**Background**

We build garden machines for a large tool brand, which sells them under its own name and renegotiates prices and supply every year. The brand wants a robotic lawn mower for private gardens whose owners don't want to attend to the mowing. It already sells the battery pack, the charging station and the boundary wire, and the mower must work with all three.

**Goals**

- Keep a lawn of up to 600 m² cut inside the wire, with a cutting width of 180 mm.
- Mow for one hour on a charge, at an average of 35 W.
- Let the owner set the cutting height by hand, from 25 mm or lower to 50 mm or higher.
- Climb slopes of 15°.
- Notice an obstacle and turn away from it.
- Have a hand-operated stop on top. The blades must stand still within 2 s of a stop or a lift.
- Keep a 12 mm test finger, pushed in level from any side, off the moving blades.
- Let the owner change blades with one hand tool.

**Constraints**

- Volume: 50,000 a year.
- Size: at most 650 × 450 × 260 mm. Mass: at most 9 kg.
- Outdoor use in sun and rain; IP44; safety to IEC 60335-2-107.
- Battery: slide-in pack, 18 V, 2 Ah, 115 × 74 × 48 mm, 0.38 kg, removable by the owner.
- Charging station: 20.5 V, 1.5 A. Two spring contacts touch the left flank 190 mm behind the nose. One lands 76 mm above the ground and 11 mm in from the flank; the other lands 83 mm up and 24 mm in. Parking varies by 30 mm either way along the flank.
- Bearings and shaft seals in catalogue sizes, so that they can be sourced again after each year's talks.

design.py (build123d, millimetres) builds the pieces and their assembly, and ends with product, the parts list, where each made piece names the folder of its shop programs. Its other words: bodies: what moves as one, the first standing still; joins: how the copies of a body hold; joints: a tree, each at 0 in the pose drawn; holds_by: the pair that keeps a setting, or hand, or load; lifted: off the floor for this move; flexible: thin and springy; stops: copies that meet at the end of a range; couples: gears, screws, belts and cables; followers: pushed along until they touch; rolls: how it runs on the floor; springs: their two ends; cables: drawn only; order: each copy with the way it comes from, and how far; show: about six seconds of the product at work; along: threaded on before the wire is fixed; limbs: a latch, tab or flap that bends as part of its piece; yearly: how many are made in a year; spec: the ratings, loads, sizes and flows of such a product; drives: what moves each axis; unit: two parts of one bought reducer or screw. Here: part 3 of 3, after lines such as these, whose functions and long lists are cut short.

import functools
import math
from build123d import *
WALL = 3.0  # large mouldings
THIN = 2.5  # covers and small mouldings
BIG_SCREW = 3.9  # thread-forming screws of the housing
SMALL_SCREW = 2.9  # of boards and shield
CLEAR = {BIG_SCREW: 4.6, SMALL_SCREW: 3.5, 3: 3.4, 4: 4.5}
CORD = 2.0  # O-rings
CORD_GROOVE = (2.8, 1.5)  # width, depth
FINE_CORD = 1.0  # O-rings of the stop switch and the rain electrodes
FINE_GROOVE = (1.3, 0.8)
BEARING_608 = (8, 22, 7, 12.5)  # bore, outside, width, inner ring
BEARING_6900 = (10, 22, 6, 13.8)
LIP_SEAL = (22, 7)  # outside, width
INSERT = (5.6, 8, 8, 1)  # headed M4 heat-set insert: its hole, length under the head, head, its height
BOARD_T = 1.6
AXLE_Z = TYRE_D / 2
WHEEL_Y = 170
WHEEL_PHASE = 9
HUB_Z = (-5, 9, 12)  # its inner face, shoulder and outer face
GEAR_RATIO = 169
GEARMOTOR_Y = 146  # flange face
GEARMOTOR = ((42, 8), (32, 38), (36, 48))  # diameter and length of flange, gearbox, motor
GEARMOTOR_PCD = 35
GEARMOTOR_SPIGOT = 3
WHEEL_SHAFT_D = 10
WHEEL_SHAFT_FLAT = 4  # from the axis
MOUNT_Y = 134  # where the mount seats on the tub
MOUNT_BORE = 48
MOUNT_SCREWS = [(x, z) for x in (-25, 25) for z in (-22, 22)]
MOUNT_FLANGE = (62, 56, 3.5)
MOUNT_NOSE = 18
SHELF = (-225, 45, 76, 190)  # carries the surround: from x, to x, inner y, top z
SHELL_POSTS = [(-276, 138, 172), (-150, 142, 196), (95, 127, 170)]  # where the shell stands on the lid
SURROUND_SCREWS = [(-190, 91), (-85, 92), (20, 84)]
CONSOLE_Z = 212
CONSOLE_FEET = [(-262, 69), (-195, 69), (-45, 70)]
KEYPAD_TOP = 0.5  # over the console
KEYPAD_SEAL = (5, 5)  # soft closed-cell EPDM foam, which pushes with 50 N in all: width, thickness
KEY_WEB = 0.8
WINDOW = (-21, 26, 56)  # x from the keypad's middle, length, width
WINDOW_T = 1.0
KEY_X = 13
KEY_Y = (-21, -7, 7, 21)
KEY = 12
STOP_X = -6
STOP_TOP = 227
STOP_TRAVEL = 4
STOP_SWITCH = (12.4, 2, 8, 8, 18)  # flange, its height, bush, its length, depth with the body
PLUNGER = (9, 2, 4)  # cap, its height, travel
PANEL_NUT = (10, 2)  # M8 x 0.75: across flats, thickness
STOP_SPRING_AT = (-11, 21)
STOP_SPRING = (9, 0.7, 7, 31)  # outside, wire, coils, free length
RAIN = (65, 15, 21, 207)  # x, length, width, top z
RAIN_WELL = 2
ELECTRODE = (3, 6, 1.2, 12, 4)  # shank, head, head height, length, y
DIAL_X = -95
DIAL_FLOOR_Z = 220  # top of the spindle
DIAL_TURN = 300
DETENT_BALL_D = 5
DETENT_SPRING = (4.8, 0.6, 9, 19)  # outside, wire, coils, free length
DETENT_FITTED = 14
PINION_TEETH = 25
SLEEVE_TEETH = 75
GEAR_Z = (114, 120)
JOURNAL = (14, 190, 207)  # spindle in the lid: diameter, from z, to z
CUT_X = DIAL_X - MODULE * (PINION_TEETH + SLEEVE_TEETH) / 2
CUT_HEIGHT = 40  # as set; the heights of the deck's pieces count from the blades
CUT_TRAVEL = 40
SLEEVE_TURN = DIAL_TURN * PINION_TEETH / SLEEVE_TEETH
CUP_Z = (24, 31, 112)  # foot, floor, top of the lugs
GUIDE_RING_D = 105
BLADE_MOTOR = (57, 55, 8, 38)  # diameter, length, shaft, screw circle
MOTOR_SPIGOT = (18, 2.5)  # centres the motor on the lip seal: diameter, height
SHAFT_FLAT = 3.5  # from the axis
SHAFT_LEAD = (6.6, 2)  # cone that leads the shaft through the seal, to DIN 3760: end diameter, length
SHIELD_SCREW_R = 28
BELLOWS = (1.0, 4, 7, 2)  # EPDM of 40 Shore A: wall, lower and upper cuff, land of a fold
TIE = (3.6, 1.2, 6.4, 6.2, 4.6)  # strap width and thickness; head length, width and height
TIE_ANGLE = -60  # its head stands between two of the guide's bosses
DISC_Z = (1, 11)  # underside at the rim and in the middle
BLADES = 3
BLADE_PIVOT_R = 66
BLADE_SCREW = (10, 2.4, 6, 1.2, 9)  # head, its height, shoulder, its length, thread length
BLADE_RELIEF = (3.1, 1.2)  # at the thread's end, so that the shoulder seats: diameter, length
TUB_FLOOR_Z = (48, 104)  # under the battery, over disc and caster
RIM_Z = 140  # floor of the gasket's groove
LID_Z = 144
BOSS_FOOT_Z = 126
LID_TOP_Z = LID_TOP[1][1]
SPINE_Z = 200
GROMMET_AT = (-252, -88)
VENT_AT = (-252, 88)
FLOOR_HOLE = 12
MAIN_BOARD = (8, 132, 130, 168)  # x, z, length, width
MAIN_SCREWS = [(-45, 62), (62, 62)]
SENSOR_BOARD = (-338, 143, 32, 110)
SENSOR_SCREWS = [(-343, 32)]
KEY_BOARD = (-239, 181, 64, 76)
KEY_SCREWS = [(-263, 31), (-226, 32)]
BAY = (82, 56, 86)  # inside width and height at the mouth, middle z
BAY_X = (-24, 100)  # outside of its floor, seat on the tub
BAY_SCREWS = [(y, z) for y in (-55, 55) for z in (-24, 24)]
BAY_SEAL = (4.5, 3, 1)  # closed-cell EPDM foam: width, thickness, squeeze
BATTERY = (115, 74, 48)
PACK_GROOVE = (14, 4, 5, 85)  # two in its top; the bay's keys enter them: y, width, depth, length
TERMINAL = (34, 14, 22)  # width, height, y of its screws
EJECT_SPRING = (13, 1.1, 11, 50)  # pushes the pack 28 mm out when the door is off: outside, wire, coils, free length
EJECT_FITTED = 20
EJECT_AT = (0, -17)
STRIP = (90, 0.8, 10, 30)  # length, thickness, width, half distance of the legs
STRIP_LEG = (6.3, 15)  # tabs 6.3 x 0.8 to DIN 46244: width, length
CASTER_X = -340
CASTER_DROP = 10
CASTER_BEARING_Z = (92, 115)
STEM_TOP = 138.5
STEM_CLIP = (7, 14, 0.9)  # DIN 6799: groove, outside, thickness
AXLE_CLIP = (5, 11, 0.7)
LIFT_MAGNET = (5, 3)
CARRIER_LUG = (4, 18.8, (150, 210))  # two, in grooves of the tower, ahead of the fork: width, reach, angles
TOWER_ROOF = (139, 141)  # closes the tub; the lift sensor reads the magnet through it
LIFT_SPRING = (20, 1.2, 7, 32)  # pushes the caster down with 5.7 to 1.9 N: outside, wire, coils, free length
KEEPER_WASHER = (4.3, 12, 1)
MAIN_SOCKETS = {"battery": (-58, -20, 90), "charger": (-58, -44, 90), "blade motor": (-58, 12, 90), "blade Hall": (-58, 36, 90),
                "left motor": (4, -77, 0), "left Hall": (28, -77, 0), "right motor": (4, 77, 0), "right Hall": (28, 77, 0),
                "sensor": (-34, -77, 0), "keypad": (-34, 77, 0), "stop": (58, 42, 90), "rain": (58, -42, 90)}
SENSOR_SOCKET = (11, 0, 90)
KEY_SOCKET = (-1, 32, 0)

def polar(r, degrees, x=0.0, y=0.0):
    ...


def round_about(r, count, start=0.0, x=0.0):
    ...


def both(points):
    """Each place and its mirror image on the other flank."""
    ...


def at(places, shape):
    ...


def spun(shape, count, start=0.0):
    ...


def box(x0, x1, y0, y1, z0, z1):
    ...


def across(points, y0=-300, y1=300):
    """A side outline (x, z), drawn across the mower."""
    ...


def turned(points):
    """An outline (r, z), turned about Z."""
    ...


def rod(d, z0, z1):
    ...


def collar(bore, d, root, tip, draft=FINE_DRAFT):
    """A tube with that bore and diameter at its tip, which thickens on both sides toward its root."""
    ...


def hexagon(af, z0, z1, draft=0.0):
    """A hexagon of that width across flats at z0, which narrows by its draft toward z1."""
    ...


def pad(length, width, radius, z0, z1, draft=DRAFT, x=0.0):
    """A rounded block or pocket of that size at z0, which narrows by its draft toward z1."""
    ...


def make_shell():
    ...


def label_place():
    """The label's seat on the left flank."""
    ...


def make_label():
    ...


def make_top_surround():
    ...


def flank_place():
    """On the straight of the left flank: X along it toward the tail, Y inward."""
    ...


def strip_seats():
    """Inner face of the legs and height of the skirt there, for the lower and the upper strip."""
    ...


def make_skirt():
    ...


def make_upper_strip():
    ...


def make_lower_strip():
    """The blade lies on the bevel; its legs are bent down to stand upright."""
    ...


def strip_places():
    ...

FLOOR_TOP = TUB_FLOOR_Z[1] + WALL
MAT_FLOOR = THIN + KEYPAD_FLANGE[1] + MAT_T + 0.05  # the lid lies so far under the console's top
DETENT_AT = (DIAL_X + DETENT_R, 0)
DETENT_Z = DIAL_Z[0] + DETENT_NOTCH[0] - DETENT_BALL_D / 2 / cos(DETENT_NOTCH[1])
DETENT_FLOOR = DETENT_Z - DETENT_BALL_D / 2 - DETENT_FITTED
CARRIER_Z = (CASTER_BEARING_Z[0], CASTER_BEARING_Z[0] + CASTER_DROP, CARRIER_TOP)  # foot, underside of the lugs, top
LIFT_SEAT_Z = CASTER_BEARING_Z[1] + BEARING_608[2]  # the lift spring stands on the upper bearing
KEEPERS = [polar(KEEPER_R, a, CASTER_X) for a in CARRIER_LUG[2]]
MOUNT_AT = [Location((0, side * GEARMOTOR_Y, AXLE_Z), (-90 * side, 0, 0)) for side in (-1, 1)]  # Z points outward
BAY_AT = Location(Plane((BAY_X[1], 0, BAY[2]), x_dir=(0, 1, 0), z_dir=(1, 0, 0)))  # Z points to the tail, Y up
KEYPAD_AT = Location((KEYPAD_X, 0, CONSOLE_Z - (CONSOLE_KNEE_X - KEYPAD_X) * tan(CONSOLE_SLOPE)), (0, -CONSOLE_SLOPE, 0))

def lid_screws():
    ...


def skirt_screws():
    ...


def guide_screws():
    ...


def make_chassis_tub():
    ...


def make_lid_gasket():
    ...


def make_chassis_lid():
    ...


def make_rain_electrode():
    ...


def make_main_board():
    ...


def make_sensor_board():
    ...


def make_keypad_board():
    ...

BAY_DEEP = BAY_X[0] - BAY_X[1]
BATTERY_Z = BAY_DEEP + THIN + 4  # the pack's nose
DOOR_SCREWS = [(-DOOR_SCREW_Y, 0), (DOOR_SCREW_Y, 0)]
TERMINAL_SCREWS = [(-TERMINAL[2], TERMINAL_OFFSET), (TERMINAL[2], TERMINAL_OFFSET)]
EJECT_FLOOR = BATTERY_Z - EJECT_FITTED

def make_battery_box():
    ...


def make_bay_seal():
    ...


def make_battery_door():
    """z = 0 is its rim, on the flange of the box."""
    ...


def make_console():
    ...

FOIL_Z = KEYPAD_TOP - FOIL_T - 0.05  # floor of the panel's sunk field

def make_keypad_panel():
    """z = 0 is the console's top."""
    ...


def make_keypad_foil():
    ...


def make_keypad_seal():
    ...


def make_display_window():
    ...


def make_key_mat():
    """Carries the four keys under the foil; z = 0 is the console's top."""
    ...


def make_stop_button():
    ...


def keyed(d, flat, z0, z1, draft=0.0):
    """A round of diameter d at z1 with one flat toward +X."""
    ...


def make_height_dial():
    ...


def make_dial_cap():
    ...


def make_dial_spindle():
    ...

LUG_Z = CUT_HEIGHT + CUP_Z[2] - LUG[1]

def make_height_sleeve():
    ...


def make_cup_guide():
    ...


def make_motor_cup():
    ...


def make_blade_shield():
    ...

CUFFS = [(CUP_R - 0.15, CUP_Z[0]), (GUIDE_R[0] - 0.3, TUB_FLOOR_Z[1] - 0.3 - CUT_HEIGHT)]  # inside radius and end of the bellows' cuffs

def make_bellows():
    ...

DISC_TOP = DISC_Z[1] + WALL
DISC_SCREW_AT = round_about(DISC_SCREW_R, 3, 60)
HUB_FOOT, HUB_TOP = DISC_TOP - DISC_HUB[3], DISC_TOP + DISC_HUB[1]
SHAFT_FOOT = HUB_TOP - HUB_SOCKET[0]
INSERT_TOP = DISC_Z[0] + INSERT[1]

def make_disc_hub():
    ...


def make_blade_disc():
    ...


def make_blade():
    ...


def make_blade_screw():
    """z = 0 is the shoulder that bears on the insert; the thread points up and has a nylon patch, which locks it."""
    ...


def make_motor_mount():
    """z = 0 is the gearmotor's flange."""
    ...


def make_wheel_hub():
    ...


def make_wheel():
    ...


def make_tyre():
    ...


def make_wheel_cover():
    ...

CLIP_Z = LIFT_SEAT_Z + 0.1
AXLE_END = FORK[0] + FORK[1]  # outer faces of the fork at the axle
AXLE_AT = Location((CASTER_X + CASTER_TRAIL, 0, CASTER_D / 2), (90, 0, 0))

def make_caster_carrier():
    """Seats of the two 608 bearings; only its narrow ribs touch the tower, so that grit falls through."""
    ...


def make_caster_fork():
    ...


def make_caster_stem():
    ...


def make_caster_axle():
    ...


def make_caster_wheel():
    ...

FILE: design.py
def coil_spring(size, fitted):
    with BuildPart() as spring:
        Cylinder(size[0] / 2, fitted, align=(Align.CENTER, Align.CENTER, Align.MIN))
        Cylinder(size[0] / 2 - size[1], fitted, align=(Align.CENTER, Align.CENTER, Align.MIN), mode=Mode.SUBTRACT)
    return spring.part


STOP_FITTED = STOP_TOP - THIN - SPINE_Z
LIFT_FITTED = TOWER_ROOF[0] - LIFT_SEAT_Z


def make_stop_spring():
    return coil_spring(STOP_SPRING, STOP_FITTED)


def make_detent_spring():
    return coil_spring(DETENT_SPRING, DETENT_FITTED)


def make_lift_spring():
    return coil_spring(LIFT_SPRING, LIFT_FITTED)


def make_eject_spring():
    return coil_spring(EJECT_SPRING, EJECT_FITTED)


# ======================================================================= bought parts
def pan_head(d, length, head, high, point):
    """A pan head screw with a cross recess; z = 0 is under its head."""
    with BuildPart() as screw:
        add(turned([(0, -length), (point[0] / 2, -length), (d / 2, point[1] - length), (d / 2, 0), (head / 2, 0), (head / 2, 0.5 * high), (0.33 * head, high), (0, high)]))
        add(spun(across([(-0.27 * head, high), (-0.08 * head, 0.3 * high), (0.08 * head, 0.3 * high), (0.27 * head, high)], -0.06 * head, 0.06 * head), 4)[:2], mode=Mode.SUBTRACT)
    return screw.part


def make_housing_screw():
    return pan_head(BIG_SCREW, 13, 7.4, 3.2, (0.8, 3.1))


def make_board_screw():
    return pan_head(SMALL_SCREW, 9.5, 5.5, 2.4, (0.6, 2.3))


def make_m3_screw():
    return pan_head(3, 8, 5.6, 2.4, (2.3, 0.4))


def make_m4_screw():
    return pan_head(4, 10, 8, 3.1, (3.1, 0.5))


def make_insert():
    """z = 0 is under its head."""
    hole, length, head, high = INSERT
    r = hole / 2 + 0.03
    with BuildPart() as insert:
        add(turned([(2, -length), (r - 0.08, -length), (r - 0.08, 1.5 - length), (r, 1.8 - length), (r, 0), (head / 2, 0), (head / 2, high), (2, high)]))
    return insert.part


def make_wheel_nut():
    with BuildPart() as nut:
        add([hexagon(13, 0, 6.8), turned([(0, 6.8), (6.1, 6.8), (5.2, 9.2), (0, 9.2)])])
        add(rod(8, 0, 9.2), mode=Mode.SUBTRACT)
    return nut.part


def ring(bore, d, high):
    with BuildPart() as part:
        add(collar(bore, d, 0, high, 0))
    return part.part


def make_wheel_washer():
    return ring(8.4, 24, 2)


def make_caster_spacer():
    return ring(8.2, 12, CASTER_BEARING_Z[1] - CASTER_BEARING_Z[0] - BEARING_608[2])


def inner_ring(bearing):
    return ring(bearing[0], bearing[3], bearing[2])


def outer_ring(bearing):
    """With its seals, which lie 0.3 under the faces."""
    bore, d, wide, inner = bearing
    r, lip = d / 2, d / 2 - (d - inner) / 4.5
    with BuildPart() as part:
        add(turned([(inner / 2 + 0.1, 0.3), (lip, 0.3), (lip, 0), (r, 0), (r, wide), (lip, wide), (lip, wide - 0.3), (inner / 2 + 0.1, wide - 0.3)]))
    return part.part


def o_ring(bore, cord=CORD):
    with BuildPart() as part:
        Torus((bore + cord) / 2, cord / 2)
    return part.part


def lip_seal(shaft):
    """Its closed face, at z = 0, looks outward."""
    r, h, w = shaft / 2, (LIP_SEAL[0] - shaft) / 2, LIP_SEAL[1]
    case = [(0.93, 0), (1, 0.1), (1, 0.9), (0.93, 1), (0.76, 1), (0.72, 0.95), (0.72, 0.28)]
    lip = [(0.3, 0.28), (0.25, 0.42), (0.4, 0.6), (0.4, 0.85), (0.3, 0.95), (0.23, 0.95), (0, 0.72), (0.205, 0.28), (0.22, 0)]
    with BuildPart() as seal:
        add(turned([*((r + a * h, b * w) for a, b in case), *((r + a * w, b * w) for a, b in lip)]))
    return seal.part


def e_clip(groove, outside, thick):
    with BuildPart() as clip:
        with BuildSketch():
            Circle(outside / 2)
            Circle(groove / 2, mode=Mode.SUBTRACT)
            Polygon((0, -0.42 * groove), (outside, -0.42 * groove), (outside, 0.42 * groove), (0, 0.42 * groove), align=None, mode=Mode.SUBTRACT)
        extrude(amount=thick)
    return clip.part


def make_lift_magnet():
    with BuildPart() as disc:
        add(rod(LIFT_MAGNET[0], 0, LIFT_MAGNET[1]))
        chamfer(disc.edges().filter_by(GeomType.CIRCLE), 0.2)
    return disc.part


def make_detent_ball():
    with BuildPart() as ball:
        Sphere(DETENT_BALL_D / 2)
    return ball.part


SHAFT_END = WHEEL_Y - GEARMOTOR_Y + HUB_Z[2]  # the shoulder on which the washer seats, from the gearmotor's flange
GEARMOTOR_Z = [-sum(length for d, length in GEARMOTOR[:k]) for k in (1, 2, 3)]


def make_gearmotor_case():
    (flange, _), (gears, _), (motor, _) = GEARMOTOR
    a, b, c = GEARMOTOR_Z
    r, spigot = WHEEL_SHAFT_D / 2 + 0.05, LIP_SEAL[0] / 2 - 0.05
    with BuildPart() as case:
        add(turned([(r, 0), (9.2, 0), (9.2, GEARMOTOR_SPIGOT), (spigot, GEARMOTOR_SPIGOT), (spigot, 0), (flange / 2, 0), (flange / 2, a), (gears / 2, a), (gears / 2, b), (motor / 2, b), (motor / 2, c + 2), (motor / 2 - 2, c),
                    (0, c), (0, c + 3), (1.65, c + 3), (1.65, c + 8), (9.5, c + 8), (9.5, b - 5), (1.65, b - 5), (1.65, a - 6), (13.2, a - 6), (13.2, a - 0.9), (r, a - 0.9)]))
        with PolarLocations(GEARMOTOR_PCD / 2, 4, 45):
            Hole(1.5, 7)
    return case.part


def make_gearmotor_rotor():
    a, b, c = GEARMOTOR_Z
    with BuildPart() as rotor:
        add([rod(3.2, c + 3.1, a - 6), rod(18, c + 9, b - 6)])
    return rotor.part


def make_gearmotor_output():
    a, flat = GEARMOTOR_Z[0], WHEEL_Y - GEARMOTOR_Y + HUB_Z[0]
    with BuildPart() as output:
        add([rod(26, a - 5.5, a - 1), rod(WHEEL_SHAFT_D, a - 1, flat), keyed(WHEEL_SHAFT_D, WHEEL_SHAFT_FLAT, flat, SHAFT_END), rod(8, SHAFT_END, SHAFT_END + 13)])
    return output.part


MOTOR_Z = CUP_Z[1] + WALL


def make_blade_motor_case():
    d, length, shaft, circle = BLADE_MOTOR
    r, top = shaft / 2 + 0.05, MOTOR_Z + length
    spigot, foot = MOTOR_SPIGOT[0] / 2, MOTOR_Z - MOTOR_SPIGOT[1]
    with BuildPart() as case:
        add(turned([(r, foot), (spigot - 0.4, foot), (spigot, foot + 0.4), (spigot, MOTOR_Z), (d / 2, MOTOR_Z), (d / 2, top - 2), (d / 2 - 2, top), (12, top), (11, top + 3), (0, top + 3), (0, top - 2), (r, top - 2), (r, top - 10), (14, top - 10), (14, MOTOR_Z + 10), (r, MOTOR_Z + 10)]))
        add(at(round_about(circle / 2, 4), rod(4, MOTOR_Z, MOTOR_Z + 9)), mode=Mode.SUBTRACT)
    return case.part


def make_blade_motor_rotor():
    d, length, shaft, circle = BLADE_MOTOR
    tip, lead = SHAFT_LEAD
    flat, end = SHAFT_FLAT - 0.03, HUB_TOP + 0.5
    facets = [across([(x, SHAFT_FOOT), (x, end), (x + 1, end + 3), (x + 1, SHAFT_FOOT)]).rotate(Axis.Z, a) for a, x in ((0, flat), (-15, flat + 0.25), (15, flat + 0.25))]
    with BuildPart() as rotor:
        add(turned([(0, SHAFT_FOOT), (tip / 2, SHAFT_FOOT), (shaft / 2 - 0.02, SHAFT_FOOT + lead), (shaft / 2 - 0.02, end), (shaft / 2, end + 0.5), (shaft / 2, MOTOR_Z + length - 2.1), (0, MOTOR_Z + length - 2.1)]))
        add(rod(27, MOTOR_Z + 10.2, MOTOR_Z + length - 10.2))
        add(facets, mode=Mode.SUBTRACT)  # the flat has broken edges and runs out in a ramp, which spare the seal's lip
        add(rod(4, SHAFT_FOOT, SHAFT_FOOT + 10), mode=Mode.SUBTRACT)  # M4 for the end screw
    return rotor.part


def terminal_blades(levels):
    """The three blades 0.8 x 8, or their slots, through levels (height over the pack's nose, growth a side)."""
    blade = Solid.make_loft([Wire.make_polygon([(a * (0.4 + g), b * (4 + g), BATTERY_Z + z) for a, b in ((-1, -1), (1, -1), (1, 1), (-1, 1))]) for z, g in levels], ruled=True)
    return at([(x, 0) for x in (-11, 0, 11)], blade)


def make_battery():
    length, width, high = BATTERY
    y, wide, deep, long = PACK_GROOVE
    with BuildPart() as pack:
        add(pad(width, high, 6, BATTERY_Z, BATTERY_Z + length, 0))
        add([box(x - wide / 2, x + wide / 2, high / 2 - deep, high, BATTERY_Z, BATTERY_Z + long) for x in (-y, y)], mode=Mode.SUBTRACT)
        add(box(-15, 15, high / 2 - 9, high, BATTERY_Z + length - 14, BATTERY_Z + length), mode=Mode.SUBTRACT)  # finger hold
        add(terminal_blades([(0, 0.8), (1.5, 0.15), (11.5, 0.15)]), mode=Mode.SUBTRACT)  # flared slots
    return pack.part


def make_battery_terminal():
    width, high, screw_y = TERMINAL
    seat = BAY_DEEP - 7
    with BuildPart() as terminal:
        add([pad(2 * screw_y + 9, high, 3, seat - THIN, seat, 0), pad(width, high, 1.5, seat, BATTERY_Z, 0), *terminal_blades([(0, 0), (9.8, 0), (11, -0.3)])])
        add(at(TERMINAL_SCREWS, rod(CLEAR[SMALL_SCREW], seat - THIN, seat)), mode=Mode.SUBTRACT)
    return terminal.part


def make_stop_switch():
    """z = 0 is its flange's seat on the lid."""
    flange, high, bush, long, deep = STOP_SWITCH
    ring, (wide, groove) = bush / 2 + FINE_CORD, FINE_GROOVE
    with BuildPart() as switch:
        add(turned([(0, -deep), (3.3, -deep), (3.3, -long), (bush / 2, -long), (bush / 2, 0), (flange / 2, 0), (flange / 2, high), (2.05, high), (2.05, -1), (2.6, -1), (2.6, -2 - PLUNGER[2]), (0, -2 - PLUNGER[2])]))
        add(collar(2 * ring - wide, 2 * ring + wide, 0, groove, 0), mode=Mode.SUBTRACT)
    return switch.part


def make_stop_plunger():
    cap, high, travel = PLUNGER
    neck = STOP_SWITCH[1] + travel
    with BuildPart() as plunger:
        add([rod(5, -2, -1), rod(4, -1, neck), rod(cap, neck, neck + high)])
    return plunger.part


def make_switch_nut():
    with BuildPart() as nut:
        add(hexagon(PANEL_NUT[0], 0, PANEL_NUT[1]))
        add(rod(STOP_SWITCH[2], 0, PANEL_NUT[1]), mode=Mode.SUBTRACT)
    return nut.part


def make_bellows_tie():
    """Drawn tight round the upper cuff, with its tail cut off."""
    r = CUFFS[1][0] + BELLOWS[0] - 0.05
    wide, thick, head_l, head_w, head_h = TIE
    with BuildPart() as tie:
        add([collar(2 * r, 2 * (r + thick), -wide / 2, wide / 2, 0), box(r + 0.3, r + head_h, -head_l / 2, head_l / 2, -head_w / 2, head_w / 2)])
    return tie.part


def floor_plug(bore):
    """Sits in a hole of the floor; z = 0 is the floor's underside."""
    r = FLOOR_HOLE / 2
    return turned([(bore / 2, -2), (r + 2, -2), (r + 2, 0), (r, 0), (r, WALL), (r + 0.6, WALL), (r - 0.5, WALL + 2.5), (bore / 2, WALL + 2.5)])


def make_grommet():
    with BuildPart() as grommet:
        add(floor_plug(5))
    return grommet.part


def make_vent():
    with BuildPart() as vent:
        add([floor_plug(8), rod(FLOOR_HOLE + 4, -5, -2)])
    return vent.part


# ======================================================================= assembly
def up(places, z):
    """Screws that go in from above, with their heads on z."""
    return [Location((p[0], p[1], z)) for p in places]


def down(places, z):
    """Screws that go in from below."""
    return [Location((p[0], p[1], z), (180, 0, 0)) for p in places]


SQUEEZED = CORD_GROOVE[1] / 2  # middle of an O-ring in its face groove
DECK_AT = Location((CUT_X, 0, CUT_HEIGHT))
WHEEL_AT = [Location((0, side * WHEEL_Y, AXLE_Z), (-90 * side, 0, -side * WHEEL_PHASE)) for side in (-1, 1)]
SHAFT_AT = [place * Location((0, 0, GEARMOTOR_Y - WHEEL_Y)) for place in WHEEL_AT]
BLADE_AT = [DECK_AT * Location(polar(BLADE_PIVOT_R, a), a) for a in range(0, 360, 360 // BLADES)]
DOOR_AT = BAY_AT * Location((0, 0, WALL))
HOUSING_SCREWS = {
    "guide": up(guide_screws(), FLOOR_TOP + WALL),
    "left mount": [MOUNT_AT[0] * p for p in up(MOUNT_SCREWS, MOUNT_Y - GEARMOTOR_Y + MOUNT_FLANGE[2])],
    "right mount": [MOUNT_AT[1] * p for p in up(MOUNT_SCREWS, MOUNT_Y - GEARMOTOR_Y + MOUNT_FLANGE[2])],
    "bay": [BAY_AT * p for p in up(BAY_SCREWS, WALL)],
    "lid": up(lid_screws(), LID_Z + WALL),
    "console": up(both(CONSOLE_FEET), LID_TOP_Z + THIN),
    "dial": up([(DIAL_X, 0)], DIAL_FLOOR_Z + THIN),
    "surround": down(both(SURROUND_SCREWS), SHELF[3] - WALL),
    "shell": [down([p], p[2] - WALL)[0] for p in both(SHELL_POSTS)],
    "skirt": down(skirt_screws(), BOSS_FOOT_Z - WALL),
    "keeper": down(KEEPERS, CARRIER_Z[0] - KEEPER_WASHER[2]),
}

BOARD_SCREWS = {
    "main": up(both(MAIN_SCREWS), MAIN_BOARD[1] + BOARD_T),
    "sensor": up(both(SENSOR_SCREWS), SENSOR_BOARD[1] + BOARD_T),
    "keypad": down(both(KEY_SCREWS), KEY_BOARD[1]),
    "terminal": [BAY_AT * p for p in down(TERMINAL_SCREWS, BAY_DEEP - 7 - THIN)],
    "shield": [DECK_AT * p for p in down(round_about(SHIELD_SCREW_R, 4, 45), CUP_Z[0] - THIN)],
}

if __name__ == "__main__":
    housing_screw, board_screw, m3_screw, m4_screw = make_housing_screw(), make_board_screw(), make_m3_screw(), make_m4_screw()
    mount, case, rotor, output = make_motor_mount(), make_gearmotor_case(), make_gearmotor_rotor(), make_gearmotor_output()
    wheel, tyre, cover, hub = make_wheel(), make_tyre(), make_wheel_cover(), make_wheel_hub()
    blade, blade_screw, bay_seal = make_blade(), make_blade_screw(), make_bay_seal()
    assembly = Compound(children=[
        Location() * make_chassis_tub(),  # Chassis tub-1
        Location((0, 0, (RIM_Z + LID_Z) / 2)) * make_lid_gasket(),  # Lid gasket-1
        Location() * make_chassis_lid(),  # Chassis lid-1
        Location() * make_shell(),  # Shell-1
        Location() * make_top_surround(),  # Top surround-1
        label_place() * make_label(),  # Label-1
        Location() * make_skirt(),  # Skirt-1
        strip_places()[0] * make_lower_strip(),  # Lower charging strip-1
        strip_places()[1] * make_upper_strip(),  # Upper charging strip-1
        Location((*GROMMET_AT, TUB_FLOOR_Z[1])) * make_grommet(),  # Grommet-1
        Location((*VENT_AT, TUB_FLOOR_Z[1])) * make_vent(),  # Vent-1
        Location() * make_console(),  # Console-1
        KEYPAD_AT * make_key_mat(),  # Key mat-1
        KEYPAD_AT * make_keypad_panel(),  # Keypad panel-1
        KEYPAD_AT * Location((WINDOW[0], 0, FOIL_Z - WINDOW_T)) * make_display_window(),  # Display window-1
        KEYPAD_AT * Location((0, 0, FOIL_Z)) * make_keypad_foil(),  # Keypad foil-1
        KEYPAD_AT * Location((0, 0, (KEYPAD_TOP - THIN - MAT_FLOOR - KEYPAD_SEAL[1]) / 2)) * make_keypad_seal(),  # Keypad seal-1
        Location() * make_stop_button(),  # Stop button-1
        *[p * make_stop_spring() for p in up(both([STOP_SPRING_AT]), SPINE_Z)],  # Stop spring
        Location((STOP_X, 0, SPINE_Z)) * make_stop_switch(),  # Stop switch-1
        Location((STOP_X, 0, SPINE_Z)) * make_stop_plunger(),  # Stop switch plunger-1
        Location((STOP_X, 0, SPINE_Z + FINE_GROOVE[1] / 2)) * o_ring(STOP_SWITCH[2] + FINE_CORD, FINE_CORD),  # Switch O-ring-1
        Location((STOP_X, 0, SPINE_Z - WALL), (180, 0, 0)) * make_switch_nut(),  # Switch nut-1
        *[p * make_rain_electrode() for p in up(both([(RAIN[0], ELECTRODE[4])]), RAIN[3] - RAIN_WELL)],  # Rain electrode
        *[p * o_ring(ELECTRODE[0], FINE_CORD) for p in up(both([(RAIN[0], ELECTRODE[4])]), RAIN[3] - RAIN_WELL - FINE_GROOVE[0] / 2)],  # Electrode O-ring
        Location((DIAL_X, 0, 0)) * make_height_dial(),  # Height dial-1
        Location((DIAL_X, 0, 0)) * make_dial_cap(),  # Dial cap-1
        Location((DIAL_X, 0, 0)) * make_dial_spindle(),  # Dial spindle-1
        Location((DIAL_X, 0, JOURNAL[2] - 1.6)) * o_ring(JOURNAL[0]),  # Spindle O-ring-1
        Location((*DETENT_AT, DETENT_Z)) * make_detent_ball(),  # Detent ball-1
        Location((*DETENT_AT, DETENT_FLOOR)) * make_detent_spring(),  # Detent spring-1
        Location((CUT_X, 0, 0)) * make_cup_guide(),  # Cup guide-1
        Location((CUT_X, 0, FLOOR_TOP - SQUEEZED)) * o_ring(GUIDE_RING_D),  # Guide O-ring-1
        Location((CUT_X, 0, 0)) * make_height_sleeve(),  # Height sleeve-1
        DECK_AT * make_motor_cup(),  # Motor cup-1
        DECK_AT * make_bellows(),  # Bellows-1
        DECK_AT * Location((0, 0, CUFFS[1][1] - TIE[3] / 2), TIE_ANGLE) * make_bellows_tie(),  # Bellows tie-1
        DECK_AT * make_blade_shield(),  # Blade shield-1
        DECK_AT * make_blade_motor_case(),  # Blade motor stator-1
        DECK_AT * make_blade_motor_rotor(),  # Blade motor rotor-1
        DECK_AT * Location((0, 0, CUP_Z[1] - LIP_SEAL[1])) * lip_seal(BLADE_MOTOR[2]),  # Blade shaft seal-1
        DECK_AT * make_disc_hub(),  # Disc hub-1
        DECK_AT * make_blade_disc(),  # Blade disc-1
        *[p * blade for p in BLADE_AT],  # Blade
        *[p * Location((0, 0, DISC_Z[0])) * blade_screw for p in BLADE_AT],  # Blade screw, thread lock
        *[DECK_AT * p * make_insert() for p in up(round_about(BLADE_PIVOT_R, BLADES), INSERT_TOP)],  # Blade insert
        *[p * mount for p in MOUNT_AT],  # Motor mount
        *[p * Location((0, 0, MOUNT_Y - GEARMOTOR_Y + SQUEEZED)) * o_ring(MOUNT_BORE + 2) for p in MOUNT_AT],  # Mount O-ring
        *[p * case for p in MOUNT_AT],  # Wheel gearmotor case
        *[p * rotor for p in MOUNT_AT],  # Wheel gearmotor rotor
        *[p * output for p in SHAFT_AT],  # Wheel gearmotor output
        *[p * s * m3_screw for p in MOUNT_AT for s in up(round_about(GEARMOTOR_PCD / 2, 4, 45), WALL)],  # Gearmotor screw, thread lock
        *[p * Location((0, 0, GEARMOTOR_SPIGOT + 0.2)) * outer_ring(BEARING_6900) for p in MOUNT_AT],  # Wheel bearing outer ring
        *[p * Location((0, 0, GEARMOTOR_SPIGOT + 0.2)) * inner_ring(BEARING_6900) for p in MOUNT_AT],  # Wheel bearing inner ring
        *[p * down([(0, 0)], MOUNT_NOSE)[0] * lip_seal(WHEEL_SHAFT_D) for p in MOUNT_AT],  # Wheel shaft seal
        *[p * hub for p in WHEEL_AT],  # Wheel hub
        *[p * wheel for p in WHEEL_AT],  # Wheel
        *[p * tyre for p in WHEEL_AT],  # Tyre
        *[p * Location((0, 0, HUB_Z[2])) * make_wheel_washer() for p in WHEEL_AT],  # Wheel washer
        *[p * Location((0, 0, HUB_Z[2] + 2)) * make_wheel_nut() for p in WHEEL_AT],  # Wheel nut
        *[p * cover for p in WHEEL_AT],  # Wheel cover
        *[Location((CASTER_X, 0, z)) * outer_ring(BEARING_608) for z in CASTER_BEARING_Z],  # Caster bearing 2RS outer ring
        *[Location((CASTER_X, 0, z)) * inner_ring(BEARING_608) for z in CASTER_BEARING_Z],  # Caster bearing 2RS inner ring
        Location((CASTER_X, 0, CASTER_BEARING_Z[0] + BEARING_608[2])) * make_caster_spacer(),  # Caster spacer-1
        Location((CASTER_X, 0, 0), CARRIER_LUG[2][0]) * make_caster_carrier(),  # Caster carrier-1
        Location((CASTER_X, 0, LIFT_SEAT_Z)) * make_lift_spring(),  # Lift spring-1
        *[p * ring(*KEEPER_WASHER) for p in down(KEEPERS, CARRIER_Z[0])],  # Keeper washer
        Location((CASTER_X, 0, 0)) * make_caster_stem(),  # Caster stem-1
        Location((CASTER_X, 0, CLIP_Z), 180) * e_clip(*STEM_CLIP),  # Stem clip-1
        Location((CASTER_X, 0, STEM_TOP - LIFT_MAGNET[1])) * make_lift_magnet(),  # Lift magnet-1
        Location((CASTER_X, 0, 0)) * make_caster_fork(),  # Caster fork-1
        AXLE_AT * make_caster_axle(),  # Caster axle-1
        AXLE_AT * Location((0, 0, AXLE_END)) * e_clip(*AXLE_CLIP),  # Axle clip-1
        AXLE_AT * make_caster_wheel(),  # Caster wheel-1
        BAY_AT * make_battery_box(),  # Battery box-1
        *[BAY_AT * Location((0, 0, z)) * bay_seal for z in (-BAY_SEAL[1], WALL)],  # Bay seal
        BAY_AT * make_battery_terminal(),  # Battery terminal-1
        BAY_AT * make_battery(),  # Battery-1
        BAY_AT * Location((*EJECT_AT, EJECT_FLOOR)) * make_eject_spring(),  # Eject spring-1
        DOOR_AT * make_battery_door(),  # Battery door-1
        *[BAY_AT * p * make_insert() for p in down(DOOR_SCREWS, WALL - INSERT[1])],  # Door insert
        *[DOOR_AT * p * make_m4_screw() for p in up(DOOR_SCREWS, THIN)],  # Door screw
        Location((MAIN_BOARD[0], 0, MAIN_BOARD[1])) * make_main_board(),  # Main board-1
        Location((SENSOR_BOARD[0], 0, SENSOR_BOARD[1])) * make_sensor_board(),  # Sensor board-1
        Location((KEY_BOARD[0], 0, KEY_BOARD[1])) * make_keypad_board(),  # Keypad board-1
        *[p * housing_screw for places in HOUSING_SCREWS.values() for p in places],  # Housing screw
        *[p * board_screw for places in BOARD_SCREWS.values() for p in places],  # Small screw
        *[DECK_AT * p * m4_screw for p in down(DISC_SCREW_AT, DISC_Z[1]) + down([(0, 0)], HUB_FOOT)],  # Deck screw, thread lock
        *[DECK_AT * p * make_m4_screw() for p in down(round_about(BLADE_MOTOR[3] / 2, 4), CUP_Z[1])],  # Blade motor screw, thread lock
    ])


# ======================================================================= product
def screws(group):
    """The copies of one group of screws."""
    for name, groups in (("Housing screw", HOUSING_SCREWS), ("Small screw", BOARD_SCREWS)):
        owners = [g for g, places in groups.items() for _ in places]
        if group in groups:
            return [f"{name}-{k + 1}" for k, g in enumerate(owners) if g == group]


def copies(name, count):
    return [f"{name}-{k + 1}" for k in range(count)]


def made(name, material, finish, **more):
    return {name: {"folder": name.split(",")[0].lower().replace(" ", "_"), "material": material, "finish": finish, **more}}


def tapped(d, pitch, places, z0, z1, male=False):
    return [{"male": male, "d": d, "pitch": pitch, "from": [x, y, z0], "to": [x, y, z1]} for x, y in places]


def put(names, way=None, travel=40, **more):
    return {"put": [names] if isinstance(names, str) else list(names), **({"from": list(way), "travel": travel} if way else {}), **more}


def socket(size, place, above=9):
    """Where a cable leaves the plug in a board's socket."""
    return size[0] + place[0], place[1], size[1] + BOARD_T + above


def cable(d, finish, *points):
    """Points are (x, y, z) on the chassis, or (body, x, y, z)."""
    spots = [(p[0], Vector(p[1:])) if isinstance(p[0], str) else ("chassis", Vector(p)) for p in map(tuple, points)]
    ways = [((p - spots[max(k - 1, 0)][1]).normalized() if k else Vector()) + ((spots[k + 1][1] - p).normalized() if k + 1 < len(spots) else Vector()) for k, (_, p) in enumerate(spots)]
    return {"d": d, "finish": finish, "through": [[body, [round(v, 1) for v in p], [round(v, 2) for v in way.normalized()]] for (body, p), way in zip(spots, ways)]}


def plugged(name, rise=10):
    """The last two points of a cable that ends on the main board."""
    x, y, z = socket(MAIN_BOARD, MAIN_SOCKETS[name])
    return (x, y, z + rise), (x, y, z)


UP, DOWN, TAIL, NOSE = (0, 0, 1), (0, 0, -1), (1, 0, 0), (-1, 0, 0)
MOTOR_SCREWS, BLADE_SCREWS = copies("Blade motor screw, thread lock", 4), copies("Blade screw, thread lock", BLADES)
*DISC_SCREWS, END_SCREW = copies("Deck screw, thread lock", 4)
FLANKS = ((1, "left", -1), (2, "right", 1))
GREY, DARK, BLACK, ORANGE = "#c6c8cc plastic", "#4c505e plastic", "#1d1e21 plastic", "#f39a18 plastic"
GEARMOTOR_NAME = "brushless planetary gearbox motor 36 mm, 18 V 20 W, 169:1, 4.5 N m, Hall sensor encoder"
BLADE_MOTOR_NAME = "brushless motor 57 mm, 18 V 50 W, 2800 rpm, 0.17 N m, Hall sensor encoder, two sealed ball bearings"
STOP_SWITCH_NAME = "sealed plunger switch, M8 panel mount, momentary, normally closed, opens at 1 mm of 4 mm travel, gold contacts 30 V 0.1 A, IP67"
STRIP_TABS = [tuple((flank_place() * Location((STRIP[3], y - STRIP[1] / 2, z - STRIP_LEG[1]))).position) for y, z in strip_seats()]
MOTOR_TOP = CUT_HEIGHT + MOTOR_Z + BLADE_MOTOR[1]
MOTOR_END = GEARMOTOR_Y + GEARMOTOR_Z[2]


def drive_steps(n, name, side):
    out, inward = (0, side, 0), (0, -side, 0)
    return [{"group": f"{name} drive", "steps": [
        put(f"Motor mount-{n}"),
        put([f"Wheel bearing outer ring-{n}", f"Wheel bearing inner ring-{n}"], inward),
        put([f"Wheel gearmotor {part}-{n}" for part in ("case", "rotor", "output")], inward, 70),
        put(copies("Gearmotor screw, thread lock", 4 * n)[-4:], out),
        put(f"Wheel shaft seal-{n}", out, 45),
        put(f"Mount O-ring-{n}", inward, 95)]},
        put(f"@{name} drive", out, 110), put(screws(f"{name} mount"), out)]


def wheel_steps(n, name, side):
    out = (0, side, 0)
    return [{"group": f"{name} wheel", "steps": [put(f"Wheel-{n}"), put(f"Tyre-{n}", in_place="poured")]},  # injected over the wheel
            put(f"Wheel hub-{n}", out), put(f"@{name} wheel", out, 60), put(f"Wheel washer-{n}", out), put(f"Wheel nut-{n}", out), put(f"Wheel cover-{n}", out)]


product = {
    "name": "Robotic lawn mower",
    "yearly": 50000,
    "pieces": {
        **made("Chassis tub", "PP-GF30", BLACK), **made("Chassis lid", "PP-GF30", "#33363d plastic"), **made("Lid gasket", "foam", "black rubber"),
        **made("Shell", "ASA", GREY), **made("Top surround", "ASA", GREY), **made("Label", "PET", "white plastic", flexible=True), **made("Skirt", "PP", "#3b3f48 plastic"),
        **made("Lower charging strip", "stainless steel 304", "stainless steel"), **made("Upper charging strip", "stainless steel 304", "stainless steel"),
        **made("Console", "ASA", DARK), **made("Key mat", "silicone", "#3a414b rubber"), **made("Keypad panel", "ASA", "#8fa1ad plastic"), **made("Display window", "PC", "clear"),
        **made("Keypad foil", "PET", "clear", flexible=True), **made("Keypad seal", "foam", "black rubber"),
        **made("Stop button", "ASA", "#dc1f35 plastic"), **made("Stop spring", "stainless steel 304", "stainless steel"), **made("Rain electrode", "stainless steel 304", "stainless steel"),
        **made("Height dial", "ASA", ORANGE), **made("Dial cap", "ASA", ORANGE), **made("Dial spindle", "PA6", BLACK), **made("Detent spring", "stainless steel 304", "stainless steel"),
        **made("Cup guide", "PP-GF30", BLACK), **made("Height sleeve", "acetal (POM)", "white plastic"), **made("Motor cup", "PA6-GF30", "#33363d plastic"),
        **made("Bellows", "rubber EPDM", "black rubber"), **made("Blade shield", "PP", BLACK),
        **made("Disc hub", "aluminium 6061-T6", "aluminium", threads=tapped(4, 0.7, DISC_SCREW_AT, DISC_TOP, HUB_TOP)),
        **made("Blade disc", "PA6-GF30", BLACK), **made("Blade", "stainless steel 420", "stainless steel"),
        **made("Blade screw, thread lock", "stainless steel 304", "stainless steel", threads=tapped(4, 0.7, [(0, 0)], BLADE_SCREW[4], BLADE_RELIEF[1], True)),
        **made("Motor mount", "PA6-GF30", BLACK), **made("Wheel hub", "sintered stainless steel", "stainless steel"), **made("Wheel", "PP", BLACK), **made("Tyre", "TPE", "black rubber"), **made("Wheel cover", "ASA", ORANGE),
        **made("Caster stem", "stainless steel 304", "stainless steel"), **made("Caster fork", "PA6-GF30", BLACK),
        **made("Caster carrier", "acetal (POM)", BLACK), **made("Lift spring", "stainless steel 304", "stainless steel"), **made("Eject spring", "stainless steel 304", "stainless steel"),
        **made("Caster axle", "stainless steel 304", "stainless steel"), **made("Caster wheel", "PP", BLACK),
        **made("Battery box", "PP-GF30", BLACK), **made("Bay seal", "foam", "black rubber"), **made("Battery door", "PP-GF30", "#2a2c31 plastic"),
        **made("Main board", "FR4", "green"), **made("Sensor board", "FR4", "green"), **made("Keypad board", "FR4", "green"),
        "Wheel gearmotor case": {"bought": GEARMOTOR_NAME, "material": "steel", "finish": "zinc steel", "grams": 400, "threads": tapped(3, 0.5, round_about(GEARMOTOR_PCD / 2, 4, 45), 0, -7)},
        "Wheel gearmotor rotor": {"bought": GEARMOTOR_NAME, "material": "steel", "finish": "steel", "grams": 60},
        "Wheel gearmotor output": {"bought": GEARMOTOR_NAME, "material": "steel", "finish": "stainless steel", "grams": 55, "threads": tapped(8, 1.25, [(0, 0)], SHAFT_END + 13, SHAFT_END, True)},
        "Blade motor stator": {"bought": BLADE_MOTOR_NAME, "material": "steel", "finish": "zinc steel", "grams": 440, "threads": tapped(4, 0.7, round_about(BLADE_MOTOR[3] / 2, 4), MOTOR_Z, MOTOR_Z + 9)},
        "Blade motor rotor": {"bought": BLADE_MOTOR_NAME, "material": "steel", "finish": "stainless steel", "grams": 150, "threads": tapped(4, 0.7, [(0, 0)], SHAFT_FOOT, SHAFT_FOOT + 10)},
        "Battery": {"bought": "lithium-ion battery pack 18 V 2 Ah (20 V max), five 18650 cells, with protection, fuse and thermistor", "material": "ABS", "finish": "#26282c plastic", "grams": 380},
        "Battery terminal": {"bought": "three-blade terminal block for a slide-in pack, 20 A", "material": "PA6", "finish": BLACK, "grams": 14},
        "Stop switch": {"bought": STOP_SWITCH_NAME, "material": "brass", "finish": "nickel", "grams": 6, "threads": tapped(STOP_SWITCH[2], 0.75, [(0, 0)], -STOP_SWITCH[3], -1, True)},
        "Stop switch plunger": {"bought": STOP_SWITCH_NAME, "material": "acetal (POM)", "finish": BLACK, "grams": 0.3},
        "Switch nut": {"bought": "thin panel nut M8x0.75, hexagon 10, 2 thick, brass", "material": "brass", "finish": "nickel", "grams": 0.7, "threads": tapped(STOP_SWITCH[2], 0.75, [(0, 0)], 0, PANEL_NUT[1])},
        "Bellows tie": {"bought": "cable tie 3.6 x 300, black nylon, 180 N", "material": "PA6", "finish": BLACK, "grams": 1.4, "flexible": True},
        **{name: {"bought": f"sealing screw, pan head M{d}x{length}, stainless, with a captive O-ring under its head", "material": "stainless steel 304", "finish": "stainless steel", "grams": grams, "threads": tapped(d, pitch, [(0, 0)], 0, -length, True)}
           for name, d, pitch, length, grams in (("Gearmotor screw, thread lock", 3, 0.5, 8, 0.7), ("Blade motor screw, thread lock", 4, 0.7, 10, 1.8))},
        "Grommet": {"bought": "sealing grommet for a 12 mm hole and a 5 mm cable, 3 mm panel", "material": "rubber EPDM", "finish": "black rubber", "grams": 1},
        "Vent": {"bought": "snap-in membrane vent for a 12 mm hole, IP67", "material": "TPE", "finish": BLACK, "grams": 1.5},
        "Wheel shaft seal": {"bought": "rotary shaft seal 10 x 22 x 7, type A, nbr", "material": "rubber NBR", "finish": "black rubber", "grams": 4},
        "Blade shaft seal": {"bought": "rotary shaft seal 8 x 22 x 7, type A, nbr", "material": "rubber NBR", "finish": "black rubber", "grams": 4},
        "Caster spacer": {"bought": "spacer sleeve 8.2 x 12 x 16, nylon", "material": "PA6", "finish": "white plastic", "grams": 1},
        "Wheel washer": {"bought": "large washer ISO 7093 M8, stainless", "material": "stainless steel 304", "finish": "stainless steel", "grams": 6},
        "Keeper washer": {"bought": "large washer ISO 7093 M4, stainless", "material": "stainless steel 304", "finish": "stainless steel", "grams": 0.8},
        **{name: {"bought": "headed heat-set insert M4 x 9, brass, knurl 6.3 for a 5.6 hole", "material": "brass", "finish": "brass", "grams": 1.3, "threads": tapped(4, 0.7, [(0, 0)], -INSERT[1], INSERT[3])}
           for name in ("Blade insert", "Door insert")},
        "Wheel bearing outer ring": {"bought": "BEARING 6900"}, "Wheel bearing inner ring": {"bought": "BEARING 6900"},
        "Caster bearing 2RS outer ring": {"bought": "BEARING 608"}, "Caster bearing 2RS inner ring": {"bought": "BEARING 608"},
        "Spindle O-ring": {"bought": f"ORING {JOURNAL[0]}x2"}, "Guide O-ring": {"bought": f"ORING {GUIDE_RING_D}x2"}, "Mount O-ring": {"bought": f"ORING {MOUNT_BORE + 2}x2"},
        "Switch O-ring": {"bought": f"ORING {STOP_SWITCH[2] + 1}x1"}, "Electrode O-ring": {"bought": f"ORING {ELECTRODE[0]}x1"},
        "Lift magnet": {"bought": "MAGNET 5x3"}, "Detent ball": {"bought": "BALL 5", "finish": "stainless steel"},
        **{name: {"bought": size, "finish": "stainless steel"} for name, size in (
            ("Housing screw", "TAPPING 3.9x13"), ("Small screw", "TAPPING 2.9x9.5"), ("Deck screw, thread lock", "ISO7045 M4x10"), ("Door screw", "ISO7045 M4x10"),
            ("Wheel nut", "ISO7040 M8"), ("Stem clip", "DIN6799 7"), ("Axle clip", "DIN6799 5"))},
    },
    "bodies": {
        "chassis": ["Chassis tub-1"],
        **{f"{name} wheel": [f"{piece}-{n}" for piece in ("Wheel gearmotor output", "Wheel bearing inner ring", "Wheel hub", "Wheel", "Tyre", "Wheel washer", "Wheel nut", "Wheel cover")] for n, name, _ in FLANKS},
        **{f"{name} rotor": [f"Wheel gearmotor rotor-{n}"] for n, name, _ in FLANKS},
        "dial": ["Height dial-1", "Dial cap-1", "Dial spindle-1", *screws("dial")],
        "detent": ["Detent ball-1"],
        "sleeve": ["Height sleeve-1"],
        "deck": ["Motor cup-1", "Blade motor stator-1", "Blade shaft seal-1", "Blade shield-1", *MOTOR_SCREWS, *screws("shield")],
        "disc": ["Blade motor rotor-1", "Disc hub-1", END_SCREW, "Blade disc-1", *DISC_SCREWS, *BLADE_SCREWS, *copies("Blade insert", BLADES)],
        **{f"blade {k + 1}": [name] for k, name in enumerate(copies("Blade", BLADES))},
        "caster carrier": ["Caster carrier-1", *copies("Caster bearing 2RS outer ring", 2)],
        "caster": ["Caster stem-1", "Caster fork-1", *copies("Caster bearing 2RS inner ring", 2), "Caster spacer-1", "Stem clip-1", "Lift magnet-1", "Caster axle-1", "Axle clip-1"],
        "caster wheel": ["Caster wheel-1"],
        "stop button": ["Stop button-1"],
        "stop plunger": ["Stop switch plunger-1"],
    },
    "joins": [
        *([f"{a}-{n}", f"{b}-{n}", how] for n in (1, 2) for a, b, how in (
            ("Tyre", "Wheel", "overmould"), ("Wheel cover", "Wheel", "snap"), ("Wheel bearing outer ring", "Motor mount", "press"),
            ("Wheel bearing inner ring", "Wheel gearmotor output", "press"), ("Wheel shaft seal", "Motor mount", "press"))),
        *([name, "Caster carrier-1", "press"] for name in copies("Caster bearing 2RS outer ring", 2)),
        *([name, "Chassis lid-1", "press"] for name in copies("Rain electrode", 2)),
        ["Lower charging strip-1", "Skirt-1", "snap"], ["Upper charging strip-1", "Skirt-1", "snap"],
        ["Label-1", "Shell-1", "glue"], ["Display window-1", "Keypad panel-1", "glue"], ["Keypad foil-1", "Keypad panel-1", "glue"], ["Dial cap-1", "Height dial-1", "snap"],
        ["Grommet-1", "Chassis tub-1", "snap"], ["Vent-1", "Chassis tub-1", "snap"],
        ["Lift magnet-1", "Caster stem-1", "glue"], ["Caster stem-1", "Caster fork-1", "press"],  # the stem is knurled
        # The inserts are knurled, and melted in hot
        *([name, "Blade disc-1", "press"] for name in copies("Blade insert", BLADES)), *([name, "Battery box-1", "press"] for name in copies("Door insert", 2)),
        ["Blade shaft seal-1", "Motor cup-1", "press"],
        ["Bellows-1", "Cup guide-1", "press"], ["Bellows tie-1", "Bellows-1", "clamp"],
    ],
    "joints": [
        *({"name": f"{name} {part}", "type": "hinge", "on": "chassis", "moves": f"{name} {part}", "at": [0, side * y, AXLE_Z], "axis": [0, -1, 0]}
          for _, name, side in FLANKS for part, y in (("wheel", WHEEL_Y), ("rotor", MOTOR_END + 25))),
        {"name": "height dial", "type": "hinge", "on": "chassis", "moves": "dial", "at": [DIAL_X, 0, JOURNAL[2]], "axis": [0, 0, -1], "range": [-DIAL_TURN / 2, DIAL_TURN / 2], "holds_by": ["Detent ball-1", "Height dial-1"]},
        {"name": "detent", "type": "slide", "on": "chassis", "moves": "detent", "at": [*DETENT_AT, DETENT_Z], "axis": [0, 0, 1], "range": [-1.3, 0]},
        {"name": "height sleeve", "type": "hinge", "on": "chassis", "moves": "sleeve", "at": [CUT_X, 0, GEAR_Z[0]], "axis": [0, 0, 1], "range": [-SLEEVE_TURN / 2, SLEEVE_TURN / 2]},
        {"name": "cutting height", "type": "slide", "on": "chassis", "moves": "deck", "at": [CUT_X, 0, LUG_Z], "axis": [0, 0, 1], "range": [-CUT_TRAVEL / 2, CUT_TRAVEL / 2]},
        {"name": "cutting disc", "type": "hinge", "on": "deck", "moves": "disc", "at": [CUT_X, 0, CUT_HEIGHT + MOTOR_Z], "axis": [0, 0, 1]},
        *({"name": f"blade {k + 1}", "type": "hinge", "on": "disc", "moves": f"blade {k + 1}", "at": [round(v, 3) for v in place.position], "axis": [0, 0, 1]} for k, place in enumerate(BLADE_AT)),
        {"name": "caster drop", "type": "slide", "on": "chassis", "moves": "caster carrier", "at": [CASTER_X, 0, CARRIER_Z[1]], "axis": [0, 0, -1], "range": [0, CASTER_DROP], "lifted": True, "holds_by": "load"},
        {"name": "caster swivel", "type": "hinge", "on": "caster carrier", "moves": "caster", "at": [CASTER_X, 0, CASTER_BEARING_Z[0]], "axis": [0, 0, 1]},
        {"name": "caster roll", "type": "hinge", "on": "caster", "moves": "caster wheel", "at": list(AXLE_AT.position), "axis": [0, -1, 0]},
        {"name": "stop", "type": "slide", "on": "chassis", "moves": "stop button", "at": [STOP_X, 0, CONSOLE_Z], "axis": [0, 0, -1], "range": [0, STOP_TRAVEL]},
        {"name": "stop switch", "type": "slide", "on": "chassis", "moves": "stop plunger", "at": [STOP_X, 0, SPINE_Z], "axis": [0, 0, -1], "range": [0, PLUNGER[2]]},
    ],
    "limbs": [{"name": f"key {k + 1}", "of": "Key mat-1", "box": [[KEY_X - KEY / 2 - 0.5, y - KEY / 2 - 0.5, -15], [KEY_X + KEY / 2 + 0.5, y + KEY / 2 + 0.5, 3]],
               "at": [round(v, 2) for v in (KEYPAD_AT * Location((KEY_X - KEY / 2 - 0.5, y, KEY_WEB / 2 - MAT_FLOOR))).position], "axis": [0, 1, 0], "range": [0, 6]} for k, y in enumerate(KEY_Y)],
    "stops": [
        *({"joint": "height dial", "at": side * DIAL_TURN / 2, "between": ["Height dial-1", "Chassis lid-1"]} for side in (-1, 1)),
        {"joint": "caster drop", "at": 0, "between": ["Caster carrier-1", "Chassis tub-1"]}, {"joint": "caster drop", "at": CASTER_DROP, "between": ["Caster carrier-1", "Keeper washer-1"]},
        {"joint": "stop", "at": 0, "between": ["Stop button-1", "Console-1"]}, {"joint": "stop", "at": STOP_TRAVEL, "between": ["Stop button-1", "Chassis lid-1"]},
    ],
    "couples": [
        *({"follows": f"{name} rotor", "drive": f"{name} wheel", "ratio": GEAR_RATIO, "between": [f"Wheel gearmotor rotor-{n}", f"Wheel gearmotor output-{n}"], "unit": True} for n, name, _ in FLANKS),
        {"follows": "height sleeve", "drive": "height dial", "ratio": PINION_TEETH / SLEEVE_TEETH, "between": ["Height sleeve-1", "Dial spindle-1"]},
    ],
    "followers": [
        {"joint": "cutting height", "between": ["Motor cup-1", "Height sleeve-1"], "toward": -1},
        {"joint": "detent", "between": ["Detent ball-1", "Height dial-1"], "toward": 1},
        {"joint": "stop switch", "between": ["Stop switch plunger-1", "Stop button-1"], "toward": -1},
    ],
    "springs": [
        *({"copy": name, "from": ["chassis", [x, y, SPINE_Z]], "to": ["stop button", [x, y, SPINE_Z + STOP_FITTED]]} for name, (x, y) in zip(copies("Stop spring", 2), both([STOP_SPRING_AT]))),
        {"copy": "Detent spring-1", "from": ["chassis", [*DETENT_AT, DETENT_FLOOR]], "to": ["detent", [*DETENT_AT, DETENT_FLOOR + DETENT_FITTED]]},
        {"copy": "Lift spring-1", "from": ["caster carrier", [CASTER_X, 0, LIFT_SEAT_Z]], "to": ["chassis", [CASTER_X, 0, TOWER_ROOF[0]]]},
        {"copy": "Bellows-1", "from": ["chassis", [CUT_X, 0, TUB_FLOOR_Z[1]]], "to": ["deck", [CUT_X, 0, CUT_HEIGHT + CUP_Z[0]]]},  # a boot that folds with the deck
    ],
    "rolls": {"along": [-1, 0, 0], "wheels": [["left wheel", "Tyre-1"], ["right wheel", "Tyre-2"], ["caster roll", "Caster wheel-1"]]},
    "drives": [
        *({"joint": f"{name} wheel", "by": [f"Wheel gearmotor case-{n}", f"Wheel gearmotor rotor-{n}"], "rated": 2.0, "peak": 4.5, "speed": 210} for n, name, _ in FLANKS),
        {"joint": "cutting disc", "by": ["Blade motor stator-1", "Blade motor rotor-1"], "rated": 0.17, "peak": 0.3, "speed": 16800},
    ],
    # Rails: VBAT, 18 V from the pack, by the battery lead to J1 and a 10 A fuse on the board. VM, the motors' 18 V, 8 A, behind a switch that the stop loop opens.
    # VSYS, 0.3 A, from the pack or the dock, behind a latch that the on/off key or the dock's voltage closes and the processor holds; a coin cell keeps the clock.
    # From VSYS: +12V, 0.5 A, for the gate drivers; +5V, 0.5 A, for the motors' Hall sensors and the buzzer; +3V3, 0.2 A, for processor, keypad and sensor board.
    # Charge: 20.5 V 1.5 A from the strips, through the grommet to J2, a diode and the charge switch.
    # Blade motor, 3.5 A and 6 A peak: bridge 1, J3, Hall sensors J4. Left wheel motor, 1 A and 2.5 A peak: bridge 2, J5, J6. Right: bridge 3, J7, J8.
    # The bridges brake by shorting the windings. Wire coils and lift sensor: ribbon to J9. Keys, on/off key and display: ribbon to J10.
    # A collision is read from the accelerometer's knock and the step in the wheels' currents.
    # Stop switch: J11, in series with the gate of the VM switch, and read by the processor. Rain electrodes: push-on sockets, J12.
    "cables": [
        cable(5, "red rubber", (BAY_X[0] - 9.5, 0, BAY[2]), (-46, -3, 94), (-54, -10, 112), (-66, -18, 132), (-65, -20, 152), *plugged("battery")),
        cable(5, "black rubber", (-250, -140, 74), (-251, -108, 74), (*GROMMET_AT, 92), (*GROMMET_AT, 112), (-232, -90, 128), (-110, -88, 130), (-72, -56, 152), *plugged("charger", 12)),
        *(cable(2, finish, (x, y, z), (x, y + 3, z - 7), (-250, -152, 62), (-250, -140, 74)) for finish, (x, y, z) in zip(("black rubber", "red rubber"), STRIP_TABS)),
        *(cable(d, finish, ("deck", CUT_X + 14, y, MOTOR_TOP), ("deck", CUT_X + 8, y, MOTOR_TOP + 28), (CUT_X + 24, y + 8, 184), (CUT_X + 52, y + 14, 188), (-72, y + 14, 186), (-56, y + 12, 170), *plugged(name))
          for name, d, finish, y in (("blade motor", 4.5, "black rubber", 6), ("blade Hall", 3, "blue rubber", 14))),
        *(cable(d, finish, (x, side * (MOTOR_END + 6), AXLE_Z + 14), (x + 4, side * (MOTOR_END + 16), AXLE_Z + 24), (x + 8, side * 92, 126), (x + 10 + far, side * 98, 146), *plugged(f"{name} {lead}"))
          for _, name, side in FLANKS for lead, d, finish, x, far in (("motor", 4, "black rubber", 0, 0), ("Hall", 3, "blue rubber", 9, 14))),
        *(cable(2.5, finish, *(Vector(p) + (shift, shift, 0) for p in way)) for finish, shift in (("red rubber", -1.4), ("white rubber", 1.4)) for way in (  # supply pair, signal cores
            [socket(SENSOR_BOARD, SENSOR_SOCKET, 7), (-324, -4, 159), (-305, -36, 153), (-255, -96, 140), (-100, -100, 140), (-50, -86, 156), *plugged("sensor")],
            [socket(KEY_BOARD, KEY_SOCKET, -9), (-240, 36, 162), (-222, 78, 142), (-100, 98, 140), (-50, 86, 156), *plugged("keypad")])),
        cable(2.5, "orange rubber", (STOP_X, 0, SPINE_Z - STOP_SWITCH[4]), (STOP_X + 1, 3, 171), (10, 22, 163), (48, 40, 162), *plugged("stop")),
        *(cable(1.5, "yellow rubber", (x, y, RAIN[3] - RAIN_WELL - ELECTRODE[3]), (x, y / 2, 172), (x - 2, -14, 160), (64, -34, 159), *plugged("rain")) for x, y in both([(RAIN[0], ELECTRODE[4])])),
    ],
    "order": [
        put("Chassis tub-1"),
        put(["Grommet-1", "Vent-1"], DOWN, 65),
        put("Guide O-ring-1", UP, 45), put("Cup guide-1", UP, 60), put(screws("guide"), UP, 85),
        put("Height sleeve-1", UP, 70), put("Dial spindle-1", UP, 70),  # its notch over one of the sleeve's timing pins
        {"group": "deck", "steps": [put("Motor cup-1"), put("Blade shaft seal-1", DOWN), put(["Blade motor stator-1", "Blade motor rotor-1"], UP, 110), put(MOTOR_SCREWS, DOWN),
                                    put("Disc hub-1", DOWN), put(END_SCREW, DOWN)]},
        put("@deck", UP, 175),
        *(step for flank in FLANKS for step in drive_steps(*flank)),
        {"group": "carrier", "steps": [put("Caster carrier-1"), put(["Caster bearing 2RS outer ring-1", "Caster bearing 2RS inner ring-1"], DOWN), put("Caster spacer-1", UP),
                                       put(["Caster bearing 2RS outer ring-2", "Caster bearing 2RS inner ring-2"], UP)]},
        {"group": "caster", "steps": [put("Caster fork-1"), put("Caster stem-1", UP), put("Lift magnet-1", UP), put("Caster wheel-1", DOWN, 60), put("Caster axle-1", (0, 1, 0), 55), put("Axle clip-1", NOSE, 15),
                                      put("@carrier", UP, 55), put("Stem clip-1", TAIL, 25), put("Lift spring-1", UP)]},
        put("@caster", DOWN, 100), put(copies("Keeper washer", 2), DOWN, 100), put(screws("keeper"), DOWN, 110),
        {"group": "bay", "steps": [put("Battery box-1"), put(copies("Door insert", 2), NOSE, 145), put("Battery terminal-1", NOSE), put(screws("terminal"), NOSE), put("Bay seal-1", NOSE, 145), put("Eject spring-1", TAIL, 150)]},
        put("@bay", TAIL, 150), put(screws("bay"), TAIL),
        put(["Main board-1", "Sensor board-1"], UP, 100), put(screws("main") + screws("sensor"), UP, 100),
        {"group": "stop switch", "steps": [put(["Stop switch-1", "Stop switch plunger-1"]), put("Switch O-ring-1", DOWN, 25)]},
        {"group": "lid", "steps": [put("Chassis lid-1"), put(copies("Electrode O-ring", 2), UP), put(copies("Rain electrode", 2), UP), put("@stop switch", UP, 45),
                                   put(["Keypad board-1", "Switch nut-1"], DOWN, 65), put(screws("keypad"), DOWN, 65)]},
        put("Lid gasket-1", UP, 90), put("@lid", UP, 90), put(screws("lid"), UP, 90),
        {"group": "keypad", "steps": [put("Keypad panel-1"), put("Display window-1", UP), put("Keypad foil-1", UP), put("Keypad seal-1", DOWN)]},
        put("Key mat-1", UP), put("@keypad", UP),
        put(copies("Stop spring", 2), UP), put("Stop button-1", UP), put("Console-1", UP, 55), put(screws("console"), UP, 55),
        put(["Spindle O-ring-1", "Detent spring-1"], UP), put("Detent ball-1", UP), put("Height dial-1", UP), put(screws("dial"), UP), put("Dial cap-1", UP),

        {"group": "shell", "steps": [put("Shell-1"), put("Top surround-1", UP, 60), put(screws("surround"), DOWN, 125), put("Label-1", (0, -1, 0), 15)]},
        put("@shell", UP, 160), put(screws("shell"), DOWN, 200),
        {"group": "skirt", "steps": [put("Skirt-1"), put("Upper charging strip-1", UP, 65), put("Lower charging strip-1", UP, 70)]},
        put("@skirt", DOWN, 135), put(screws("skirt"), DOWN, 140),
        put("Bellows-1", DOWN, 110), put("Bellows tie-1", in_place="tied"), put("Blade shield-1", DOWN, 70), put(screws("shield"), DOWN, 70),
        {"group": "disc", "steps": [put("Blade disc-1"), put(copies("Blade insert", BLADES), UP), put(copies("Blade", BLADES), DOWN), put(BLADE_SCREWS, DOWN)]},
        put("@disc", DOWN, 60), put(DISC_SCREWS, DOWN, 65),
        *(step for flank in FLANKS for step in wheel_steps(*flank)),
        put("Battery-1", TAIL, 155), put("Bay seal-2", TAIL), put("Battery door-1", TAIL), put(copies("Door screw", 2), TAIL),
    ],
    "show": [
        {"move": {"height dial": DIAL_TURN / 2}, "seconds": 0.8},
        {"move": {"height dial": -DIAL_TURN / 4}, "seconds": 0.8},
        {"move": {"roll": 400, "cutting disc": 2160}, "seconds": 2, "steady": True},
        {"move": {"caster swivel": 180, "cutting disc": 2880}, "seconds": 0.6, "steady": True},
        {"move": {"roll": 150, "cutting disc": 4320}, "seconds": 1.4, "steady": True},
        {"move": {"stop": STOP_TRAVEL}, "seconds": 0.3},
        {"move": {"stop": 0}, "seconds": 0.3},
    ],
    "spec": {"size": [570, 400, 231], "grams": 8000, "volts": 18, "watts": 35, "run_hours": 1, "ip": 44, "use": "outdoor, wet", "rpm": 2800},
}
